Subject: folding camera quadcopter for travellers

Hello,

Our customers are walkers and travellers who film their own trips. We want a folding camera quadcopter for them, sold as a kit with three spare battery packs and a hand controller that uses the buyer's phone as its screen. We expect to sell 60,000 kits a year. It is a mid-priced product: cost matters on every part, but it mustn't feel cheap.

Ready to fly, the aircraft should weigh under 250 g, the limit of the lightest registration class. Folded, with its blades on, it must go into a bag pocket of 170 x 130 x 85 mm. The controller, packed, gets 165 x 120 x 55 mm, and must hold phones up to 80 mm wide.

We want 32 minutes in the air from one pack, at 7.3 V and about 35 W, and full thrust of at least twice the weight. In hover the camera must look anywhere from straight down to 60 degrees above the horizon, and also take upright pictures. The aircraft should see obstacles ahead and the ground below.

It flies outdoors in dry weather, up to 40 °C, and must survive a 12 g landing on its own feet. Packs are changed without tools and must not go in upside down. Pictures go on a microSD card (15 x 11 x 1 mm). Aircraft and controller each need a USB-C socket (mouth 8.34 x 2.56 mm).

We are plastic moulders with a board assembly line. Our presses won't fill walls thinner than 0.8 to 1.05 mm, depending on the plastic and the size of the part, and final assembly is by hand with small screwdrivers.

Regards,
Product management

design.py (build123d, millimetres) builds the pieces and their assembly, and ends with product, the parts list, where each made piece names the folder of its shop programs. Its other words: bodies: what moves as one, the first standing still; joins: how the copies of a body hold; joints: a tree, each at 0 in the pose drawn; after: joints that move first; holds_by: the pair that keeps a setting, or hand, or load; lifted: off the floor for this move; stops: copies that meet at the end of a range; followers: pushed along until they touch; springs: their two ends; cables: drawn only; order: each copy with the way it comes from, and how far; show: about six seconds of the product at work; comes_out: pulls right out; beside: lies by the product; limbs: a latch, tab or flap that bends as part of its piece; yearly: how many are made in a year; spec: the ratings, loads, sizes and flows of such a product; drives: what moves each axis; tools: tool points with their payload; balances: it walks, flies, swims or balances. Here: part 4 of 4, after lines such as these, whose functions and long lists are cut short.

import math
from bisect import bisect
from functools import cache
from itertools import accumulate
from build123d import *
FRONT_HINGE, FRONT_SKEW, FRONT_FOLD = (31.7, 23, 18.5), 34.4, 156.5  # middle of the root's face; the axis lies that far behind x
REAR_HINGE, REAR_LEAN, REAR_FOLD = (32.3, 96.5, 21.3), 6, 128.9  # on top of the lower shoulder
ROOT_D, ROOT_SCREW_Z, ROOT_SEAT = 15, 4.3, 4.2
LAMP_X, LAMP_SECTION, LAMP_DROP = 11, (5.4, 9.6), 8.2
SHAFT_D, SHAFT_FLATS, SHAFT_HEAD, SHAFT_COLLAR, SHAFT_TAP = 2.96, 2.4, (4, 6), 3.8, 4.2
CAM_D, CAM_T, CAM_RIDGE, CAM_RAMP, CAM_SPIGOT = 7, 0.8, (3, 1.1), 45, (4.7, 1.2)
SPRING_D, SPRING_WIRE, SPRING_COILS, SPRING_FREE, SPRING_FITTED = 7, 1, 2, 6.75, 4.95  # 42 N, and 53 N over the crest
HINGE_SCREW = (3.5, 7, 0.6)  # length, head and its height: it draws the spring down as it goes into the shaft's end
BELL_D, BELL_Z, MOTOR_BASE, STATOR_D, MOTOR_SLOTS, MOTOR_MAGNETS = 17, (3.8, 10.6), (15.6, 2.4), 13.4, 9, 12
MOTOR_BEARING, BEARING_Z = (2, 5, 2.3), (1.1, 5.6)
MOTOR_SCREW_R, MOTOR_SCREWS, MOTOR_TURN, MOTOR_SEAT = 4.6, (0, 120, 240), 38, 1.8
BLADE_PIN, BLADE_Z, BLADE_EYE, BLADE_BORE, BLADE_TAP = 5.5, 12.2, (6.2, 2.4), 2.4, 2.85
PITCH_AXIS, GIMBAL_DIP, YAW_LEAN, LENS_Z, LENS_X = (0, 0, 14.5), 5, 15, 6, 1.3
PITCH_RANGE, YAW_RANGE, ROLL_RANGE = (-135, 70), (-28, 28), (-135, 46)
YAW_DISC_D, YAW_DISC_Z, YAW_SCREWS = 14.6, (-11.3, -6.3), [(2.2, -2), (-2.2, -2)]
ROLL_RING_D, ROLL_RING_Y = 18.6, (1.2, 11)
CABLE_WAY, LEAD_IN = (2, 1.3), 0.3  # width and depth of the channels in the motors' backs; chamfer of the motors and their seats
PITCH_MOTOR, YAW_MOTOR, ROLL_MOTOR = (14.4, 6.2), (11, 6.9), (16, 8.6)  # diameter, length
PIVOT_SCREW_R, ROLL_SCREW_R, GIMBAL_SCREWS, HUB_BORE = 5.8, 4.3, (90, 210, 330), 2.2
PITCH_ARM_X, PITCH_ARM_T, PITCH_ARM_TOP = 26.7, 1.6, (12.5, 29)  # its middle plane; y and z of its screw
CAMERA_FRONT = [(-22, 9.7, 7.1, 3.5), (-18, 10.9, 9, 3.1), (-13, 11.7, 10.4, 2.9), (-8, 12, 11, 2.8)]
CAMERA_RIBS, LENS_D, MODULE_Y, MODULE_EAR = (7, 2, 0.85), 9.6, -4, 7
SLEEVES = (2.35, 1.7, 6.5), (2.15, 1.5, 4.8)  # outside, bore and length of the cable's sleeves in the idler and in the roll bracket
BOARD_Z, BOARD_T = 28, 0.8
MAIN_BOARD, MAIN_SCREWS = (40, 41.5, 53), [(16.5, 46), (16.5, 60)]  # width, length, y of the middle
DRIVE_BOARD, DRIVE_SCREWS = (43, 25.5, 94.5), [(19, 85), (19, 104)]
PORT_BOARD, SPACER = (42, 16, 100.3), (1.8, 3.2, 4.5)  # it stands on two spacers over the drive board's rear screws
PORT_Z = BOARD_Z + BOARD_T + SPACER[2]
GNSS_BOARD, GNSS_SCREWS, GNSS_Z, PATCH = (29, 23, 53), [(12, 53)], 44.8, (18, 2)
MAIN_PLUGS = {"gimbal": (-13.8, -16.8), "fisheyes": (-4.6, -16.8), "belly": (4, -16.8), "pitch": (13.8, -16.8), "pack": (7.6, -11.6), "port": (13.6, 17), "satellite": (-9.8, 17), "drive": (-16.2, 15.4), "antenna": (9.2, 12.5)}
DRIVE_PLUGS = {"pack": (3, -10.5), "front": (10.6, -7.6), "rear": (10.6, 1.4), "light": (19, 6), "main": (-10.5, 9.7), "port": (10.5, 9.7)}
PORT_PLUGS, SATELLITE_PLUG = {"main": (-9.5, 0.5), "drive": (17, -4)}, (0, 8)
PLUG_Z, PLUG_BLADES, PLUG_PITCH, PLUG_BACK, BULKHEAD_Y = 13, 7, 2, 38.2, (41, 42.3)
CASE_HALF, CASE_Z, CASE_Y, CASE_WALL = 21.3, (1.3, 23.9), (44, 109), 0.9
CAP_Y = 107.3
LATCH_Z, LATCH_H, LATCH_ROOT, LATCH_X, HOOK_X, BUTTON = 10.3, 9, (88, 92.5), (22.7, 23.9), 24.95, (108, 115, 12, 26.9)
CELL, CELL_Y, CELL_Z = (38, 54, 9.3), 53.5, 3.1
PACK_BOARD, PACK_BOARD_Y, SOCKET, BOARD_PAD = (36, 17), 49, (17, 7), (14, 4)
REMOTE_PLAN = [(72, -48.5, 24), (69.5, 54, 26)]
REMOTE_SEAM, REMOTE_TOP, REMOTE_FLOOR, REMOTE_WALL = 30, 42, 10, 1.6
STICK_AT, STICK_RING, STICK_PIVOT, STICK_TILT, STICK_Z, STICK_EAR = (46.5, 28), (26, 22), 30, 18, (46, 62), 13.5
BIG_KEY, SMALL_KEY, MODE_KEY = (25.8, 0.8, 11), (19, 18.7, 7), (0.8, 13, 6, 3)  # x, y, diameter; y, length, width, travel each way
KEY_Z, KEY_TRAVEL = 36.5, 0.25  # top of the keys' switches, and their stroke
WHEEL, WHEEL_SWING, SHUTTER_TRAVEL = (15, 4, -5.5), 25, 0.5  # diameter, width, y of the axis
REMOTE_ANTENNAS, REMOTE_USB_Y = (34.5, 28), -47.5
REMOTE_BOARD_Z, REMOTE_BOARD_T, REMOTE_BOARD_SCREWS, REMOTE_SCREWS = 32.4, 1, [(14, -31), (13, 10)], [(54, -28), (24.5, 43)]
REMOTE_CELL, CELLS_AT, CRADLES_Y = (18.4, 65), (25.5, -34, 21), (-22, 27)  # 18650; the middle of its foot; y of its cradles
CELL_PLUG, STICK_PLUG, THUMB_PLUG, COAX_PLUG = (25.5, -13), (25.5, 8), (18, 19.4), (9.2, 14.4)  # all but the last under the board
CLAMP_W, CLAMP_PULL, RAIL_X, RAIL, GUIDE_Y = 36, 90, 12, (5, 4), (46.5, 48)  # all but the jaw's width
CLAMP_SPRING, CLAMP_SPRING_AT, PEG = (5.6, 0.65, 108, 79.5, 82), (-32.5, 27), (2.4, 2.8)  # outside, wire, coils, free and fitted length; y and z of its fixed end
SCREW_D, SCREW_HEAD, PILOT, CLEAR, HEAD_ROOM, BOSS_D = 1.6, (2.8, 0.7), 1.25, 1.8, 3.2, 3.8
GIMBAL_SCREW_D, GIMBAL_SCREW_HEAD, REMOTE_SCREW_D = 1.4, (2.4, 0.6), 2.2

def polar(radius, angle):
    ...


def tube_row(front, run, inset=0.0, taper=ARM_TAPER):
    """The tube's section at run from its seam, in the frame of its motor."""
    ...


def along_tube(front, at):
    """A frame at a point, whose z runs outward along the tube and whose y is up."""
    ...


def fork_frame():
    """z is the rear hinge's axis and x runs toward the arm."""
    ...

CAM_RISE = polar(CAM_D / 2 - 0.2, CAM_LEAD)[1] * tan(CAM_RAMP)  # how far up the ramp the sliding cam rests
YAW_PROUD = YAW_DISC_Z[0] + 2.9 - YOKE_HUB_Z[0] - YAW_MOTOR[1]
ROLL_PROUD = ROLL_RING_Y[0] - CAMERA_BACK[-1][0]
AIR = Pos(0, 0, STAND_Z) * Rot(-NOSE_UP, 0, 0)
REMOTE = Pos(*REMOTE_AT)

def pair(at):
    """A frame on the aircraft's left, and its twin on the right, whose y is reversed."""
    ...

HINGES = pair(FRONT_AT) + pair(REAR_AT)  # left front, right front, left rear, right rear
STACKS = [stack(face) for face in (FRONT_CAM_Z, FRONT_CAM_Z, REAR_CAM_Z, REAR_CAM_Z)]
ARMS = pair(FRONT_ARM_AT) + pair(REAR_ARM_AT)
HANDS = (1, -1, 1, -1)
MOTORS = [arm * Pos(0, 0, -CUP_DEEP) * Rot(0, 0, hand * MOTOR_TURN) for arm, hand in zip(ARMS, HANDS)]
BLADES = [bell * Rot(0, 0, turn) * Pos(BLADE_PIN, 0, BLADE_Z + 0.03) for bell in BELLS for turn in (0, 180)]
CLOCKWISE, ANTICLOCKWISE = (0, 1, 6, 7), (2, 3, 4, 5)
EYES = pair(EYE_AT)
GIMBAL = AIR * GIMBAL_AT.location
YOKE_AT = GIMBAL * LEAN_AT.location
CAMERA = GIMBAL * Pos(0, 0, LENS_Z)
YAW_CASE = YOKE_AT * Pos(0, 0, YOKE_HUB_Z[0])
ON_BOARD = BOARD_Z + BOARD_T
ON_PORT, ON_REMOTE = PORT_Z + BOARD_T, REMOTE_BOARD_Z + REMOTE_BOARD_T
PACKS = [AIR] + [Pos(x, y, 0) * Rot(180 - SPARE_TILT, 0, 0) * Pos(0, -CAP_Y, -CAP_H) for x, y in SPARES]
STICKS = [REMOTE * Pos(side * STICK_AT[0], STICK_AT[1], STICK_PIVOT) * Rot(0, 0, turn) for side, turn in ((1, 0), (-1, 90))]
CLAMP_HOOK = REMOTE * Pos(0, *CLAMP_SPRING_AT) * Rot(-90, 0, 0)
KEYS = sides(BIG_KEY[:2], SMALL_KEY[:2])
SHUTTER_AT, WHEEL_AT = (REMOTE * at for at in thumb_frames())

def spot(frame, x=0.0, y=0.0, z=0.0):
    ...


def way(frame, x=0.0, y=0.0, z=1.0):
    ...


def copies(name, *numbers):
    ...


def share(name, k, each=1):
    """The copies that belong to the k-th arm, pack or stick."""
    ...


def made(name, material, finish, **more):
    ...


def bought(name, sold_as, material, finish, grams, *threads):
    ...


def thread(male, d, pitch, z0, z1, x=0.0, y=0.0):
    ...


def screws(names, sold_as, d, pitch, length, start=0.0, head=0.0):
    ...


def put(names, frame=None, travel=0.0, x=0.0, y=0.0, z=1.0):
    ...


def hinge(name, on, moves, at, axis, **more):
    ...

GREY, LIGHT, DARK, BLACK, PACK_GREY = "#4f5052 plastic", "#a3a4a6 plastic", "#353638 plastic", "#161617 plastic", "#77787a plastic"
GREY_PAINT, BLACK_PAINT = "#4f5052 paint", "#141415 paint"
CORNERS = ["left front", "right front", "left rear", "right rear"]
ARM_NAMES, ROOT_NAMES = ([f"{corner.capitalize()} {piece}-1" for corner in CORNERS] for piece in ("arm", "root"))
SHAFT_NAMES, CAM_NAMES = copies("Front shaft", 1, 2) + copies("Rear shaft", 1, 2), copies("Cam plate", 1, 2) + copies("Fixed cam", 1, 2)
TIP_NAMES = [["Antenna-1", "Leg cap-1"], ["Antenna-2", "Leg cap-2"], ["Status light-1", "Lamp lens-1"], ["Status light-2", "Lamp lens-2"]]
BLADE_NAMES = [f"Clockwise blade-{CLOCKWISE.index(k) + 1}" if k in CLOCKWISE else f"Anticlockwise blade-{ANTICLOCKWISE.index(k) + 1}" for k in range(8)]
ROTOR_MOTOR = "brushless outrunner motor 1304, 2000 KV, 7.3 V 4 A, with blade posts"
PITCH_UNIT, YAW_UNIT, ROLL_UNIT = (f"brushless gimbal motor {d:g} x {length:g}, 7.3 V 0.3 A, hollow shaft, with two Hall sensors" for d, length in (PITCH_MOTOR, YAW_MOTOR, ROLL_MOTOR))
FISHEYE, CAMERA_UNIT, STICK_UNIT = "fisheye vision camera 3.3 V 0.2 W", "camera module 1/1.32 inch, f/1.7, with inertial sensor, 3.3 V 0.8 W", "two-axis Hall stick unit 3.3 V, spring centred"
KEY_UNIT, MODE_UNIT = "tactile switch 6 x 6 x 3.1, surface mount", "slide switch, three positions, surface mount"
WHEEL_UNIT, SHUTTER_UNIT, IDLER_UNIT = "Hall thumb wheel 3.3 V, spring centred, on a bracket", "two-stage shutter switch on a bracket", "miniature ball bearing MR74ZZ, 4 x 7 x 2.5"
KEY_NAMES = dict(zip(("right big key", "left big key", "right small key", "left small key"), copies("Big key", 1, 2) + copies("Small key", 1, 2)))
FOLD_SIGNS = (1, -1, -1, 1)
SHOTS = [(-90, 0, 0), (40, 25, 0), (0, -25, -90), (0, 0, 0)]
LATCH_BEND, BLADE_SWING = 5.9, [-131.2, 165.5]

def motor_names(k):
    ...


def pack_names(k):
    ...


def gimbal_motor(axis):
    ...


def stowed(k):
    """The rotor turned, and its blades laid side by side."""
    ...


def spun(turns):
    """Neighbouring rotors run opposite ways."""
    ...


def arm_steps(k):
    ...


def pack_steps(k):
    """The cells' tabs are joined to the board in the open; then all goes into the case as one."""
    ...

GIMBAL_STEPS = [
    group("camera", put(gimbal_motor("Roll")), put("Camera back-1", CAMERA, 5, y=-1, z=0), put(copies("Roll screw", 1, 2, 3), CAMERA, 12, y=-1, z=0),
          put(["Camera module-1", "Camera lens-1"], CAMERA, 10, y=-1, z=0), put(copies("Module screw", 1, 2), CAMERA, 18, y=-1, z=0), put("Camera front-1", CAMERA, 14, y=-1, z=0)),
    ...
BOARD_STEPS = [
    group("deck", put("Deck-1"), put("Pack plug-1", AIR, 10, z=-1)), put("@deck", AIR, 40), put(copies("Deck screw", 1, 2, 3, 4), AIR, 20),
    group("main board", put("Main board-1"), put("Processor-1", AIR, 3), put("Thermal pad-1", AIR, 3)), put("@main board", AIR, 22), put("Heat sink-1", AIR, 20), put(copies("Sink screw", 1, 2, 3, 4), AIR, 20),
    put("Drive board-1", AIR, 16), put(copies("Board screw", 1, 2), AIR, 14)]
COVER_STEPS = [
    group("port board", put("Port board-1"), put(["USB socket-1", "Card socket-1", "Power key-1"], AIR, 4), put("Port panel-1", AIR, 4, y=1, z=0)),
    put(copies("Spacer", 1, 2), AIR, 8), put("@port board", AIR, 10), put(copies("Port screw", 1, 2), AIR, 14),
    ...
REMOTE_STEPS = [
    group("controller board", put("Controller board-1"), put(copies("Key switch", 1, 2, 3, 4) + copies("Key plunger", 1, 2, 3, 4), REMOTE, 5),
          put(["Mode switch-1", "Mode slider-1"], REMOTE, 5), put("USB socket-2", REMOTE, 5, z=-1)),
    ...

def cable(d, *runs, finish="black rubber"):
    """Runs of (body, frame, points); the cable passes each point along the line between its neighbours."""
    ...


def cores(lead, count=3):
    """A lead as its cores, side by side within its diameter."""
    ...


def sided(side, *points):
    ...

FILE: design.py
def handed(hand, *points):
    return [(x, hand * y, z) for x, y, z in points]


def in_tube(front, run, aside, up):
    x, _, _, _, mid, _, _, y = tube_row(front, run)
    return tuple(along_tube(front, (x, y, mid)).from_local_coords((aside, up, 0)))


def on_main(name, up=1.0):
    x, y = MAIN_PLUGS[name]
    return x, MAIN_BOARD[2] + y, ON_BOARD + up


def on_drive(name, up=0.0):
    x, y = DRIVE_PLUGS[name]
    return x, DRIVE_BOARD[2] + y, ON_BOARD + up


def flex(*points, frame=AIR):
    return cable(0.3, ("frame", frame, points), finish="orange plastic")


def arm_cables(k):
    """The motor's three-core lead, and the thin one that runs on round the motor to the antenna or the light."""
    front, hand, arm = k < 2, HANDS[k], f"{CORNERS[k]} arm"
    mouth = along_tube(front, (-8, -1.2, 0)).from_local_coords
    to_motor = [tuple(mouth((0.6, -3.9, z))) for z in (-9, -4, 0.4)]
    to_tip = [tuple(mouth((x, -4.3, z))) for x, z in ((-0.9, -9), (-0.9, -3), (-0.6, 0))] + [(*polar(7, a), -4.3) for a in (205, 230, 260, 290)]
    if front:
        # both hang in a loop inside the hull, which pays out the 10 mm that folding draws through the window
        leads = [([on_drive("front"), (12.6, 85.6, 33.4), (18.4, 81.4, 34.4), (22.4, 75, 32), (22.8, 68, 29.5), (22.8, 40, 29), (23, 28, 29.5), (21, 22.8, 28), (15, 25, 21), (13, 27.5, 13), (14.5, 24.4, 11), (16, 21.9, 15.5)], (4.5, -0.7), -0.6, to_motor),
                 ([on_main("antenna", 1.3), (15, 64.4, 31.6), (20.4, 60, 32.6), (21, 40, 32), (15.5, 32.5, 33), (14, 24, 29), (12, 25.5, 21), (11, 28, 12), (13, 25.4, 8.5), (14.6, 23, 14)], (4.6, 0.8), 0.9, to_tip + [(8, -3.4, -3.7), (11.6, -1.4, -3.9), (13.3, -1, -7)])]
        return [cable(d, ("frame", AIR, sided(hand, *inside)), ("frame", HINGES[k], handed(hand, (x, y, -8.5), (x, y, -4))), (arm, HINGES[k], handed(hand, (x, y, 1.5), (3.2, y + 0.2, 6.5), (-2, y - 0.2, 8.8), (-9, y - 0.5, 10.8))),
                      (arm, ARMS[k], handed(hand, in_tube(True, 16, 0, up), in_tube(True, 34, 0, up), *end)))
                for d, (inside, (x, y), up, end) in zip((MOTOR_LEAD, 0.8), leads)]
    fork = pair(fork_frame())[k - 2]
    leads = [([on_drive("rear"), (11.6, 95.4, 30.6), (15, 93.6, 31.6), (21.5, 90.6, 30.8), (26, 89.4, 27.2), (30.4, 91, 25.7)], ((2, -3.2, 3.8), (9, -1.5, 4.7), (15, -0.4, 6.6)), -0.6, to_motor),
             ([on_drive("light"), (19.2, 98, 31.8), (22, 92.6, 32.2), (26, 90.8, 28.6), (30.4, 92, 27.1)], ((2, -3, 5.3), (9, -0.2, 5.6), (15, 0.9, 7.5)), 0.9,
              to_tip + [(7.6, -4.05, -3.6), (10.2, -2.7, -3.1), (11.8, -1.4, 3 - LAMP_DROP)])]
    return [cable(d, ("frame", AIR, sided(hand, *inside)), (arm, fork, handed(hand, *in_fork)),
                  (arm, ARMS[k], handed(hand, in_tube(False, 4, 0, up - 0.6), in_tube(False, 20, 0, up), *end))) for d, (inside, in_fork, up, end) in zip((MOTOR_LEAD, 0.8), leads)]


def remote_cables(side):
    """To one side's plugs: the cell's two leads, in a loop that lets the shells lie side by side; the stick, the wheel or shutter, and an antenna."""
    x, y, z = CELLS_AT
    loop = [(46, -10, 9), (55, -18, 8), (58, -10, 14), (50, -8, 22), (38, -12, 29), (31, CELL_PLUG[1], 31.3), (*CELL_PLUG, REMOTE_BOARD_Z - 1)]
    plus = [(x, y + REMOTE_CELL[1], z), (27.5, 34.4, 21.5), (34, 34.6, 18), (38.5, 28, 15.2), (40, 10, 14.4), *loop]
    minus = [(x, y, z), (27.5, -37, 21.5), (34, -36.4, 19), (40, -30, 14), (41, -16, 10), *((u, v, w - 1) for u, v, w in loop[:-2]), (31, CELL_PLUG[1] - 1.2, 31.3), (CELL_PLUG[0], CELL_PLUG[1] - 1.2, REMOTE_BOARD_Z - 1)]
    aerial = REMOTE_ANTENNAS[side < 0], REMOTE_TOP - REMOTE_WALL - 0.6
    return [*(cable(0.9, ("frame", REMOTE, sided(side, *run)), finish=finish) for run, finish in ((plus, "red rubber"), (minus, "black rubber"))),
            flex(*sided(side, (36.5, 21, 25), (35.6, 15, 28), (32, 9.5, 31.2), (*STICK_PLUG, REMOTE_BOARD_Z - 1)), frame=REMOTE),
            flex(*sided(side, (46, 42.6, 26.5), (41, 40.6, 29), (35, 36, 31), (26, 33, 31.3), (18.4, 30, 31.3), (*THUMB_PLUG, REMOTE_BOARD_Z - 1)), frame=REMOTE),
            cable(0.8, ("frame", REMOTE, sided(side, (13, *aerial), (15, aerial[0] - 2, 37.5), (12, 24, 35.6), (*COAX_PLUG, ON_REMOTE + 1.3))))]


MOTOR_LEAD, BUNDLE = 1.75, 1.2  # three cores of AWG 26; the gimbal's 26 fine wires
PAIR_X = 0.9  # of each pack lead, under the main board
TO_PIVOT = [on_main("pitch"), (13.6, 32.3, 34.2), (14.5, 24.5, 35), (20.5, 18.5, 30), (22.3, 15, 23), (24, 13, 15.5), (26, 11.3, 11), (28, 7.8, 9.6), (30.4, 4.2, 11.2), (30.4, 1.3, 13.6), (27.6, 0, 14.5)]
ROLL_BACK = ROLL_RING_Y[0] + ROLL_MOTOR[1] - CABLE_WAY[1] / 2
# the bundle is unbroken: through the idler, down the yoke and in at the yaw motor's spout; up its shaft, along the bracket's groove and round the roll motor's back; through its shaft
TO_YAW = [("frame", AIR, sided(-1, *TO_PIVOT)),
          ("yoke", YOKE_AT, [(-23, 0, 0), (-16.4, 0, 0), (-13.9, 1.1, -2), (-14.2, 3.9, -6), (-14.3, 4.4, -10), (-10.5, 4.6, -13.4), (-6, 7, -13.8), (-1.6, 8, -14.2), (0, 7.7, -16.4)]),
          ("yoke", YAW_CASE, [(0, 7.7, 1.6), (0, 6.4, 0.4), (0, 1.4, 0.35)])]
TO_ROLL = [*TO_YAW, ("yoke", YAW_CASE, [(0, 0, 1.8)]), ("roll bracket", YAW_CASE, [(0, 0, 7), (0, 0.5, 8.2), (0, HUB_BORE, 9.9), (0, HUB_BORE, 12), (0, HUB_BORE, 15)]),
           ("roll bracket", GIMBAL, [(0, 4.6, -2), (0, 7.8, -2), (0, ROLL_BACK, -0.8), (0, ROLL_BACK, 1), (0, ROLL_BACK, LENS_Z - 1.2)])]
TO_CAMERA = [*TO_ROLL, ("roll bracket", GIMBAL, [(0, ROLL_BACK - 1.1, LENS_Z), (0, 6, LENS_Z)]), ("camera", CAMERA, [(0, 0, 0), (0, MODULE_Y, 0)])]
GIMBAL_LEADS = [*cores(cable(0.9, ("frame", AIR, TO_PIVOT + [(PITCH_ARM_X - PITCH_ARM_T / 2, 0, PITCH_AXIS[2])]))),
                *(core for k, runs in enumerate((TO_YAW, TO_ROLL, TO_CAMERA)) for core in cores(cable(BUNDLE, *runs), 6)[k::3])]
# Supply: the pack's two cells give 7.3 V and 16 A through its board (20 A fuse, protector, shunt, gauge and balancer), the blade plug and two leads of 1.6 to the drive board;
#   a three-core lead takes the gauge's data and the pack's thermistor to the main board, whose flight controller warns, turns home and lands on a low pack.
# Drive board: the main switch, which the power key closes and the board's controller then holds or opens; four three-phase bridges of 4 A, each with three cores to its motor;
#   the status lights. One four-core lead takes the switched 7.3 V, 1.5 A and the commands to the main board; a three-core one brings the key and 1.5 A of charge from the port board.
# Port board: USB-C with a TVS array and a two-cell charger, the card socket and the power key; a flex takes their data to the main board.
# Main board: 3.3 V, 3 A for the processor, video link, flight controller, inertial sensor and barometer; flexes to the fisheyes, to the belly cameras and rangefinder,
#   and to the satellite board with its compass; a coaxial lead to each leg's antenna; three bridges of 0.3 A for the gimbal. The pitch motor and its two Hall sensors have a lead
#   of their own; one bundle through the idler feeds the yaw and roll motors, their Hall sensors, the camera and its inertial sensor.
# There are no brakes and no stop button: the key opens the main switch, and the pack's protector cuts off a short.
# Controller: two cells in parallel, 3.6 V, 1 A, each through its own plug and fuse, and a protector; flexes to the sticks, the wheel and the shutter; two coaxial leads.
#   The plugs have two ways for a cell, three for the wheel, four for a stick and five for the shutter; the USB-C socket has a TVS array.
CABLES = [
    *(lead for motor, thin in map(arm_cables, range(4)) for lead in (*cores(motor), thin)),
    # the pack's two leads lie side by side, so that their fields cancel at the compass
    *(cable(1.6, ("frame", AIR, sided(side, (5, PLUG_BACK, PLUG_Z), (4.6, 34.8, 14.6), (2.6, 33, 19.6), (1.2, 34.6, 24.4), *((PAIR_X, y, 26) for y in (38.5, 42, 71, 75)), (1.4, 80, 26), on_drive("pack", -1.2))), finish=finish)
      for side, finish in ((1, "red rubber"), (-1, "black rubber"))),
    *cores(cable(1.1, ("frame", AIR, [(0, PLUG_BACK, PLUG_Z), (0, 34, 15), (1, 29.6, 22), (5, 29.6, 29), (7.6, 34, 32), on_main("pack")]))),
    *cores(cable(1.5, ("frame", AIR, [on_main("drive"), (-14.6, 72.6, 31.4), (-8, 75, 32), (-3, 84, 31.6), (-3, 99, 31.2), (-6, 103.4, 30.4), on_drive("main", 1)]))),
    *cores(cable(1.5, ("frame", AIR, [on_drive("port", 1), (4.5, 101, 31), (3.6, 91, 31.6), (7, 87.5, 36), (13, 91, 37), (PORT_PLUGS["drive"][0], PORT_BOARD[2] + PORT_PLUGS["drive"][1], ON_PORT + 1)]))),
    flex(on_main("port"), (8, 73, 31.6), (2, 80, 36), (-5, 88, 35), (-6.6, 91.4, 32.5), (PORT_PLUGS["main"][0], PORT_BOARD[2] + PORT_PLUGS["main"][1], PORT_Z - 1)),
    # over 60 mm, so that it is plugged with the cover held beside the hull
    *cores(cable(0.6, ("frame", AIR, [(SATELLITE_PLUG[0], GNSS_BOARD[2] + SATELLITE_PLUG[1], GNSS_Z - 1), (0, 68, 43), (-1, 90, 42), (-3, 94, 40), (-5, 89, 38.4), (-7.4, 76, 35), on_main("satellite")]),
                 finish="orange plastic"), 2),
    *(flex(*start, (x, 29, 21), (x, 30, 29.4), (4, 33, 30.8), on_main("belly")) for *start, x in (((0, 37.5, 4.5), (1, 34.6, 9), 3), *(((side * 19, 30.6, 6.1), (side * 16.5, 31.6, 9), (side * 9.6, 29.4, 15), 3 + side) for side in (1, -1)))),
    *(cable(0.3, ("frame", EYES[k], [(0, hand, -5), (0, 2.2 * hand, -7)]), ("frame", AIR, [*sided(hand, (17, 10, 49), (9, 24, 48.6)), (hand - 2, 35, 42), on_main("fisheyes")]), finish="orange plastic")
      for k, hand in enumerate(HANDS[:2])),
    *GIMBAL_LEADS,
    *(cable(0.3, ("pack" if k == 0 else "frame", at, [(x, y, CELL_Z + (n + 0.5) * CELL[2]) for y in (CELL_Y, PACK_BOARD_Y + BOARD_T)]), finish="nickel")
      for k, at in enumerate(PACKS) for n in (0, 1) for x in (-14, 14)),
    *remote_cables(1), *remote_cables(-1)]

END_THREADS = [thread(False, SCREW_D, 0.35, round(end, 3), round(end + SHAFT_TAP, 3)) for _, end in STACKS[1:3]]
PIECES = [
    made("Hull", "PC-ABS", GREY), made("Top cover", "PC-ABS", LIGHT), made("Deck", "PA6-GF30", BLACK), made("Carrier", "PA6-GF30", BLACK), made("Eye bezel", "PC-ABS", "#8d8e90 plastic"),
    made("Port panel", "PC-ABS", GREY),
    *(made(f"{side} {piece}", "PC-ABS", GREY) for side in ("Left", "Right") for piece in ("cheek", "shoulder lid")),
    *(made(name[:-2], "PA6-GF30", GREY) for name in ARM_NAMES + ROOT_NAMES), made("Leg cap", "PA6-GF30", GREY), made("Lamp lens", "PC", "clear"),
    made("Clockwise blade", "PA6-GF30", BLACK), made("Anticlockwise blade", "PA6-GF30", BLACK),
    made("Front shaft", "stainless steel 420", "stainless steel",
         threads=[END_THREADS[0], {"male": False, "d": SCREW_D, "pitch": 0.35, "from": [0, -SHAFT_HEAD[1] / 2, ROOT_SCREW_Z], "to": [0, SHAFT_HEAD[1] / 2, ROOT_SCREW_Z]}]),
    made("Rear shaft", "stainless steel 420", "stainless steel", threads=[END_THREADS[1]]),
    *(made(name, "stainless steel 420", "stainless steel") for name in ("Cam plate", "Fixed cam", "Sliding cam")),
    made("Hinge spring", "spring steel", "steel"),
    made("Yoke", "aluminium A380", GREY_PAINT), made("Roll bracket", "aluminium A380", GREY_PAINT), made("Pitch arm", "PA6-GF30", BLACK), made("Idler hub", "PA6-GF30", GREY),
    made("Idler axle", "stainless steel 303", "stainless steel"), made("Camera front", "PC-ABS", GREY), made("Camera back", "PC-ABS", GREY), made("Damper", "silicone", "black rubber"),
    bought("Idler inner ring", IDLER_UNIT, "steel", "steel", 0.14), bought("Idler outer ring", IDLER_UNIT, "steel", "steel", 0.2), {"Controller cell": {"bought": "CELL 18650", "grams": 46}},
    made("Heat sink", "aluminium 6063-T6", "black anodised aluminium"), *(made(f"{name} board", "FR4", "green") for name in ("Main", "Drive", "Port", "Satellite", "Pack", "Controller")),
    made("Pack case", "PC-ABS V0", PACK_GREY), made("Pack cap", "PC-ABS V0", PACK_GREY), made("Pack latch", "PC-ABS V0", PACK_GREY),
    *(made(name, "ABS", DARK) for name in ("Controller top", "Controller bottom", "Big key", "Small key", "Mode key")), made("Phone clamp", "PA6-GF30", BLACK),
    made("Clamp spring", "stainless steel 304", "stainless steel"), made("Phone pad", "TPE", "#2a2a2c rubber"),
    made("Light guide", "PC", BLACK), made("Stick pocket", "TPE", "#2a2a2c rubber"), made("Stick", "aluminium 6061-T6", "#6a6b6d anodised aluminium", threads=[thread(True, 3, 0.5, -1, -4)]),
    bought("Motor base", ROTOR_MOTOR, "aluminium", BLACK_PAINT, 1.2, *(thread(False, SCREW_D, 0.35, 0, MOTOR_BASE[1], *polar(MOTOR_SCREW_R, a)) for a in MOTOR_SCREWS)),
    bought("Motor windings", ROTOR_MOTOR, "copper", "copper", 3.5), bought("Motor bearing", ROTOR_MOTOR, "steel", "steel", 0.2),
    bought("Motor bell", ROTOR_MOTOR, "steel", BLACK_PAINT, 3.1, *(thread(False, SCREW_D, 0.35, BLADE_Z, BLADE_Z - BLADE_TAP, x) for x in (BLADE_PIN, -BLADE_PIN))),
    bought("Pitch motor case", PITCH_UNIT, "aluminium", GREY_PAINT, 0.9, *(thread(False, GIMBAL_SCREW_D, 0.3, 0, 1.5, *polar(PIVOT_SCREW_R, a)) for a in GIMBAL_SCREWS)),
    bought("Pitch motor windings", PITCH_UNIT, "copper", "copper", 0.9), bought("Pitch motor rotor", PITCH_UNIT, "steel", GREY_PAINT, 1.5),
    bought("Yaw motor case", YAW_UNIT, "aluminium", GREY_PAINT, 0.9), bought("Yaw motor windings", YAW_UNIT, "copper", "copper", 0.5),
    bought("Yaw motor rotor", YAW_UNIT, "steel", GREY_PAINT, 1.3, *(thread(False, GIMBAL_SCREW_D, 0.3, YAW_MOTOR[1] + YAW_PROUD, YAW_MOTOR[1] + YAW_PROUD - 3, x, y) for x, y in YAW_SCREWS)),
    bought("Roll motor case", ROLL_UNIT, "aluminium", GREY_PAINT, 1.1), bought("Roll motor windings", ROLL_UNIT, "copper", "copper", 1.5),
    bought("Roll motor rotor", ROLL_UNIT, "steel", GREY_PAINT, 1.9, *(thread(False, GIMBAL_SCREW_D, 0.3, ROLL_MOTOR[1] + ROLL_PROUD, ROLL_MOTOR[1] - 1.5, *polar(ROLL_SCREW_R, a - 90)) for a in GIMBAL_SCREWS)),
    *(bought(f"{name} sleeve", f"nylon sleeving {outside:g} x {bore:g}, cut to {length:g}", "PA6", "white plastic", 0.03) for name, (outside, bore, length) in zip(("Axle", "Bracket"), SLEEVES)),
    bought("Camera module", CAMERA_UNIT, "plastic", BLACK, 4.5), bought("Camera lens", CAMERA_UNIT, "glass", "#1d3a36 glass", 0.1),
    bought("Fisheye camera", FISHEYE, "plastic", BLACK, 1.3), bought("Fisheye lens", FISHEYE, "glass", "#2c2b30 glass", 0.2),
    bought("Belly camera", "downward vision camera 3.3 V 0.2 W", "plastic", "#2e2f31 plastic", 0.8), bought("Rangefinder", "infrared time-of-flight module 3.3 V 0.3 W", "plastic", BLACK, 1),
    bought("Antenna", "printed dipole antenna 2.4 and 5.8 GHz", "FR4", "green", 0.3), bought("Status light", "RGB LED module 3.3 V 0.06 W", "FR4", "white plastic", 0.1),
    bought("Processor", "image and flight processor with memory, 14 x 14 package", "plastic", BLACK, 0.7), bought("Thermal pad", "thermal gap pad 13 x 13 x 1, 5 W/mK", "silicone", "blue rubber", 0.5),
    bought("Patch antenna", "ceramic satellite patch antenna 18 x 18 x 2", "ceramic", "#cdbfa8 plastic", 2.9),
    bought("Spacer", "nylon spacer 3.2 x 1.8 x 4.5", "PA6", "white plastic", 0.03), bought("Board pad", "insulating pad 14 x 4 x 3.7, self-adhesive", "silicone", "black rubber", 0.2),
    bought("USB socket", "USB-C socket, 5 V 3 A", "steel", "steel", 0.6), bought("Card socket", "microSD socket", "steel", "steel", 0.3), bought("Power key", "side tactile switch with cap", "plastic", GREY, 0.2),
    bought("Pack plug", "battery blade plug, 7 ways at 2 mm, 20 A", "plastic", BLACK, 1.2), bought("Pack socket", "battery blade socket, 7 ways at 2 mm, 20 A", "plastic", BLACK, 1),
    bought("Cell", "lithium-ion pouch cell 3.65 V 2560 mAh, 10 C", "aluminium", "aluminium", 32.5),
    bought("Key switch", KEY_UNIT, "plastic", BLACK, 0.15), bought("Key plunger", KEY_UNIT, "plastic", BLACK, 0.05),
    bought("Mode switch", MODE_UNIT, "plastic", BLACK, 0.3), bought("Mode slider", MODE_UNIT, "plastic", BLACK, 0.1),
    bought("Wheel base", WHEEL_UNIT, "plastic", BLACK, 1.4), bought("Tilt wheel", WHEEL_UNIT, "plastic", BLACK, 0.8),
    bought("Shutter base", SHUTTER_UNIT, "plastic", BLACK, 1.2), bought("Shutter key", SHUTTER_UNIT, "plastic", BLACK, 0.3),
    bought("Stick base", STICK_UNIT, "plastic", BLACK, 9), bought("Stick dome", STICK_UNIT, "plastic", BLACK, 2, thread(False, 3, 0.5, STICK_Z[0] - STICK_PIVOT, STICK_Z[0] - STICK_PIVOT - 4.6)),
    screws(["Cheek", "Cover", "Deck", "Board", "Carrier"], "thread-forming screw 1.6 x 4.5, pan head", SCREW_D, -0.5, 4.5), screws(["Sink"], "thread-forming screw 1.6 x 5, pan head", SCREW_D, -0.5, 5),
    screws(["Port"], "thread-forming screw 1.6 x 9.5, pan head", SCREW_D, -0.5, 9.5), screws(["Hinge"], "machine screw M1.6 x 3.5, wafer head 7, thread-locked", SCREW_D, 0.35, HINGE_SCREW[0], head=0.18),
    screws(["Damper"], "thread-forming screw 1.6 x 4, washer head", SCREW_D, -0.5, 4), screws(["Plate"], "thread-forming screw 1.6 x 4.5, countersunk", SCREW_D, -0.5, 4.5, 0.6),
    screws(["Root"], "machine screw M1.6 x 3, pan head, thread-locked", SCREW_D, 0.35, 3), screws(["Motor"], "machine screw M1.6 x 4, pan head, thread-locked", SCREW_D, 0.35, 4),
    screws(["Blade"], "shoulder screw M1.6 x 4, thread-locked", SCREW_D, 0.35, 4, BLADE_EYE[1] - 0.65),
    screws(["Pitch", "Roll"], "machine screw M1.4 x 3, pan head, nylon patch", GIMBAL_SCREW_D, 0.3, 3), screws(["Yaw"], "machine screw M1.4 x 4, pan head, thread-locked", GIMBAL_SCREW_D, 0.3, 4),
    screws(["Module"], "thread-forming screw 1.4 x 4, pan head", GIMBAL_SCREW_D, -0.45, 4),
    screws(["Idler"], "thread-forming screw 1.4 x 5, pan head", GIMBAL_SCREW_D, -0.45, 5), screws(["Controller"], "thread-forming screw 2.2 x 6, pan head", REMOTE_SCREW_D, -0.8, 6)]

product = {
    "name": "Folding camera quadcopter",
    "yearly": 60000,
    "balances": True,
    "pieces": {name: entry for piece in PIECES for name, entry in piece.items()},
    "bodies": {
        "frame": ["Hull-1"],
        **{f"{corner} arm": [ARM_NAMES[k], ROOT_NAMES[k], SHAFT_NAMES[k], *TIP_NAMES[k], *motor_names(k), *share("Motor screw", k, 3), *share("Hinge spring", k),
                             *share("Hinge screw", k), *(share("Root screw", k, 2) if k < 2 else [])] for k, corner in enumerate(CORNERS)},
        **{f"{corner} cam": share("Sliding cam", k) for k, corner in enumerate(CORNERS)},
        **{f"{corner} bell": share("Motor bell", k) + share("Blade screw", k, 2) for k, corner in enumerate(CORNERS)},
        **{f"blade {k + 1}": [name] for k, name in enumerate(BLADE_NAMES)},
        "yoke": ["Yoke-1", "Pitch motor rotor-1", "Idler axle-1", "Axle sleeve-1", "Idler inner ring-1", *gimbal_motor("Yaw")[:2]],
        "roll bracket": ["Roll bracket-1", "Bracket sleeve-1", "Yaw motor rotor-1", *copies("Yaw screw", 1, 2), *gimbal_motor("Roll")[:2]],
        "camera": ["Camera back-1", "Camera front-1", "Camera module-1", "Camera lens-1", "Roll motor rotor-1", *copies("Roll screw", 1, 2, 3), *copies("Module screw", 1, 2)],
        "pack": pack_names(0),
        "left stick": ["Stick dome-2", "Stick-2"], "right stick": ["Stick dome-1", "Stick-1"], "phone clamp": ["Phone clamp-1", *copies("Phone pad", 1, 2)],
        "tilt wheel": ["Tilt wheel-1"], "shutter": ["Shutter key-1"],
        **{key: [name, *share("Key plunger", k)] for k, (key, name) in enumerate(KEY_NAMES.items())}, "mode key": ["Mode key-1", "Mode slider-1"]},
    "joins": [
        *([a, b, "glue"] for a, b in [
            *zip(ARM_NAMES, ROOT_NAMES), *((tip[1], arm) for tip, arm in zip(TIP_NAMES, ARM_NAMES)), *TIP_NAMES,
            *((name, "Hull-1") for name in ["Left shoulder lid-1", "Right shoulder lid-1", "Rangefinder-1", *copies("Belly camera", 1, 2), *copies("Eye bezel", 1, 2)]),
            *zip(copies("Fisheye camera", 1, 2), copies("Eye bezel", 1, 2)), ("Pack plug-1", "Deck-1"), ("Thermal pad-1", "Processor-1"), ("Camera front-1", "Camera back-1"),
            ("Pitch motor rotor-1", "Yoke-1"), ("Yaw motor case-1", "Yoke-1"), ("Idler axle-1", "Yoke-1"), ("Roll motor case-1", "Roll bracket-1"), ("Idler outer ring-1", "Idler hub-1"),
            ("Axle sleeve-1", "Idler axle-1"), ("Bracket sleeve-1", "Roll bracket-1"), ("Port panel-1", "Port board-1"), *(share("Board pad", k) + share("Pack board", k) for k in range(4)),
            *((name, f"Board pad-{k + 1}") for k in range(4) for name in share("Cell", k, 2)), *((name, "Phone clamp-1") for name in copies("Phone pad", 1, 2)),
            *((name, f"Pack case-{k + 1}") for k in range(4) for name in share("Pack latch", k, 2) + share("Pack cap", k) + share("Pack socket", k) + [f"Cell-{2 * k + 1}"]),
            *(share("Cell", k, 2) for k in range(4)), *((name, "Controller top-1") for name in copies("Light guide", 1, 2, 3, 4) + copies("Antenna", 3, 4) + copies("Phone pad", 3, 4)),
            *((name, "Controller bottom-1") for name in copies("Controller cell", 1, 2) + copies("Stick pocket", 1, 2))]),
        *([a, b, "solder"] for a, b in [
            ("Processor-1", "Main board-1"), ("Patch antenna-1", "Satellite board-1"), *((name, "Port board-1") for name in ("USB socket-1", "Card socket-1", "Power key-1")),
            *(share("Pack socket", k) + share("Pack board", k) for k in range(4)), *((name, "Controller board-1") for name in [*copies("Key switch", 1, 2, 3, 4), "Mode switch-1", "USB socket-2"])]),
        *([name, *share("Key plunger", k), "rests"] for k, name in enumerate(KEY_NAMES.values())), ["Mode key-1", "Mode slider-1", "rests"]],
    "joints": [
        *(hinge(f"{corner} fold", "frame", f"{corner} arm", spot(HINGES[k]), way(HINGES[k], z=FOLD_SIGNS[k]), range=[0, (FRONT_FOLD, REAR_FOLD)[k // 2]],
                holds_by=[*share("Sliding cam", k), CAM_NAMES[k]], after=stowed(k), lifted=True) for k, corner in enumerate(CORNERS)),
        *({"name": f"{corner} detent", "type": "slide", "on": f"{corner} arm", "moves": f"{corner} cam", "at": spot(HINGES[k], z=STACKS[k][0]), "axis": way(HINGES[k], z=-1),
           "range": [0, round(CAM_RIDGE[1] - CAM_RISE + 0.05, 2)]} for k, corner in enumerate(CORNERS)),
        *(hinge(f"{corner} rotor", f"{corner} arm", f"{corner} bell", spot(MOTORS[k], z=BEARING_Z[1]), way(MOTORS[k])) for k, corner in enumerate(CORNERS)),
        *(hinge(f"blade {k + 1}", f"{CORNERS[k // 2]} bell", f"blade {k + 1}", spot(at, z=1), way(at), range=BLADE_SWING if k in ANTICLOCKWISE else [-a for a in BLADE_SWING[::-1]], holds_by="load") for k, at in enumerate(BLADES)),
        hinge("pitch", "frame", "yoke", spot(GIMBAL), way(GIMBAL, -1, 0, 0), range=list(PITCH_RANGE)),
        hinge("yaw", "yoke", "roll bracket", spot(YOKE_AT, z=YAW_DISC_Z[0]), way(YOKE_AT), range=list(YAW_RANGE)),
        hinge("roll", "roll bracket", "camera", spot(CAMERA, y=ROLL_RING_Y[0]), way(CAMERA, 0, -1, 0), range=list(ROLL_RANGE)),
        {"name": "pack", "type": "slide", "on": "frame", "moves": "pack", "at": spot(AIR, 0, CAP_Y, PLUG_Z), "axis": way(AIR, 0, 1, 0), "range": [0, CAP_Y - CASE_Y[0]], "comes_out": True, "lifted": True,
         "after": {"left latch": LATCH_BEND, "right latch": LATCH_BEND}, "holds_by": ["Pack latch-1", "Hull-1"]},

        # a stick swings on two crossed pivots; sticks, keys, wheel and shutter are brought back by their units' own springs
        *({"name": f"{side} stick", "type": "ball", "on": "frame", "moves": f"{side} stick", "at": spot(STICKS[k]), "axis": [0, 0, 1],
           "range": [-STICK_TILT, STICK_TILT], "holds_by": share("Stick base", k) + share("Stick dome", k)} for k, side in enumerate(("right", "left"))),
        *({"name": key, "type": "slide", "on": "frame", "moves": key, "at": spot(REMOTE, *KEYS[k], KEY_Z), "axis": [0, 0, -1], "range": [0, KEY_TRAVEL],
           "holds_by": share("Key switch", k) + share("Key plunger", k)} for k, key in enumerate(KEY_NAMES)),
        {"name": "mode key", "type": "slide", "on": "frame", "moves": "mode key", "at": spot(REMOTE, 0, MODE_KEY[0], KEY_Z), "axis": [1, 0, 0], "range": [-MODE_KEY[3], MODE_KEY[3]],
         "holds_by": ["Mode switch-1", "Mode slider-1"]},
        hinge("tilt wheel", "frame", "tilt wheel", spot(WHEEL_AT, y=WHEEL[2]), [0, 0, 1], range=[-WHEEL_SWING, WHEEL_SWING], holds_by=["Wheel base-1", "Tilt wheel-1"]),
        {"name": "shutter", "type": "slide", "on": "frame", "moves": "shutter", "at": spot(SHUTTER_AT), "axis": way(SHUTTER_AT, 0, -1, 0), "range": [0, SHUTTER_TRAVEL], "holds_by": ["Shutter base-1", "Shutter key-1"]},
        {"name": "phone clamp", "type": "slide", "on": "frame", "moves": "phone clamp", "at": spot(REMOTE, 0, REMOTE_PLAN[1][1], REMOTE_SEAM), "axis": [0, 1, 0], "range": [0, CLAMP_PULL],
         "after": {**stowed(1), "right front fold": FRONT_FOLD}, "lifted": True}],
    "limbs": [{"name": f"{side} latch", "of": f"Pack latch-{k + 1}", "box": [[LATCH_X[0] - 0.3, LATCH_ROOT[1] + 1, -BUTTON[2]], [BUTTON[3] + 1, BUTTON[1] + 1, BUTTON[2]]],
               "at": spot(AIR, HANDS[k] * sum(LATCH_X) / 2, LATCH_ROOT[1] + 1, LATCH_Z), "axis": way(AIR, z=HANDS[k]), "range": [0, LATCH_BEND]} for k, side in enumerate(("left", "right"))],
    "stops": [
        *({"joint": f"{CORNERS[k]} fold", "at": at, "between": [ROOT_NAMES[k], CAM_NAMES[k]]} for k in (0, 1) for at in (0, FRONT_FOLD)),
        *(stop for k in (2, 3) for stop in ({"joint": f"{CORNERS[k]} fold", "at": 0, "between": [ROOT_NAMES[k], "Hull-1"]},
                                            {"joint": f"{CORNERS[k]} fold", "at": REAR_FOLD, "between": [ARM_NAMES[k], "Top cover-1"]})),
        *({"joint": "roll", "at": at, "between": ["Camera back-1", "Roll bracket-1"]} for at in ROLL_RANGE),
        {"joint": "pack", "at": 0, "between": ["Pack cap-1", "Hull-1"]},
        {"joint": "phone clamp", "at": 0, "between": ["Phone clamp-1", "Controller bottom-1"]}, {"joint": "phone clamp", "at": CLAMP_PULL, "between": ["Phone clamp-1", "Controller bottom-1"]}],
    "followers": [{"joint": f"{corner} detent", "between": [*share("Sliding cam", k), CAM_NAMES[k]], "toward": -1} for k, corner in enumerate(CORNERS)],
    "springs": [
        *({"copy": f"Hinge spring-{k + 1}", "from": [f"{corner} arm", spot(HINGES[k], z=STACKS[k][1])], "to": [f"{corner} cam", spot(HINGES[k], z=STACKS[k][1] + SPRING_FITTED)]}
          for k, corner in enumerate(CORNERS)),
        {"copy": "Clamp spring-1", "from": ["frame", spot(CLAMP_HOOK)], "to": ["phone clamp", spot(CLAMP_HOOK, z=CLAMP_SPRING[4])]}],
    "drives": [
        *({"joint": f"{corner} rotor", "by": share("Motor base", k) + share("Motor bell", k), "rated": 0.01, "peak": 0.019, "speed": 9700 * 6} for k, corner in enumerate(CORNERS)),
        *({"joint": axis.lower(), "by": gimbal_motor(axis)[::2], "rated": rated, "peak": peak, "speed": 90} for axis, rated, peak in (("Pitch", 0.003, 0.006), ("Yaw", 0.0015, 0.003), ("Roll", 0.002, 0.004)))],
    "tools": [{"on": "Camera front-1", "at": spot(CAMERA, LENS_X, CAMERA_FRONT[0][0]), "payload_kg": 0}],
    "cables": CABLES,
    "beside": ["Controller bottom-1", *copies("Pack case", 2, 3, 4)],
    "order": [
        put("Hull-1"), put(copies("Belly camera", 1, 2) + ["Rangefinder-1"], AIR, 10, z=-1), *BOARD_STEPS, *GIMBAL_STEPS, *(step for k in range(4) for step in arm_steps(k)), *COVER_STEPS,
        *(step for k, at in enumerate(BLADES) for step in (put(BLADE_NAMES[k], at, 8), put(share("Blade screw", k), at, 8))),
        *(step for k in range(4) for step in pack_steps(k)), *REMOTE_STEPS],
    "show": [
        *({"move": {**spun(2 * k), "pitch": pitch, "yaw": yaw, "roll": roll}, "seconds": 1, "steady": True} for k, (pitch, yaw, roll) in enumerate(SHOTS, 1)),
        {"move": {name: angle + spun(2 * len(SHOTS)).get(name, 0) for k in range(4) for name, angle in stowed(k).items()}, "seconds": 0.8},
        {"move": {f"{corner} fold": FRONT_FOLD for corner in CORNERS[:2]}, "seconds": 1},
        {"move": {f"{corner} fold": REAR_FOLD for corner in CORNERS[2:]}, "seconds": 1}],
    # the aircraft's pieces come to 267 g: its shells, arms and blades cannot be moulded thinner than 0.8 to 1.05
    "spec": {"grams": 249 + 3 * 80 + 220, "volts": 7.3, "watts": 35, "run_hours": 0.53,
             # a rotor's full thrust, and a leg's share of a landing at 12 g; estimates
             "loads": [{"on": "Motor base-1", "newtons": 1.6, "way": way(MOTORS[0])}, {"on": "Motor base-3", "newtons": 1.6, "way": way(MOTORS[2])}, {"on": "Leg cap-1", "newtons": 7.5, "way": [0, 0, 1]}]},
}
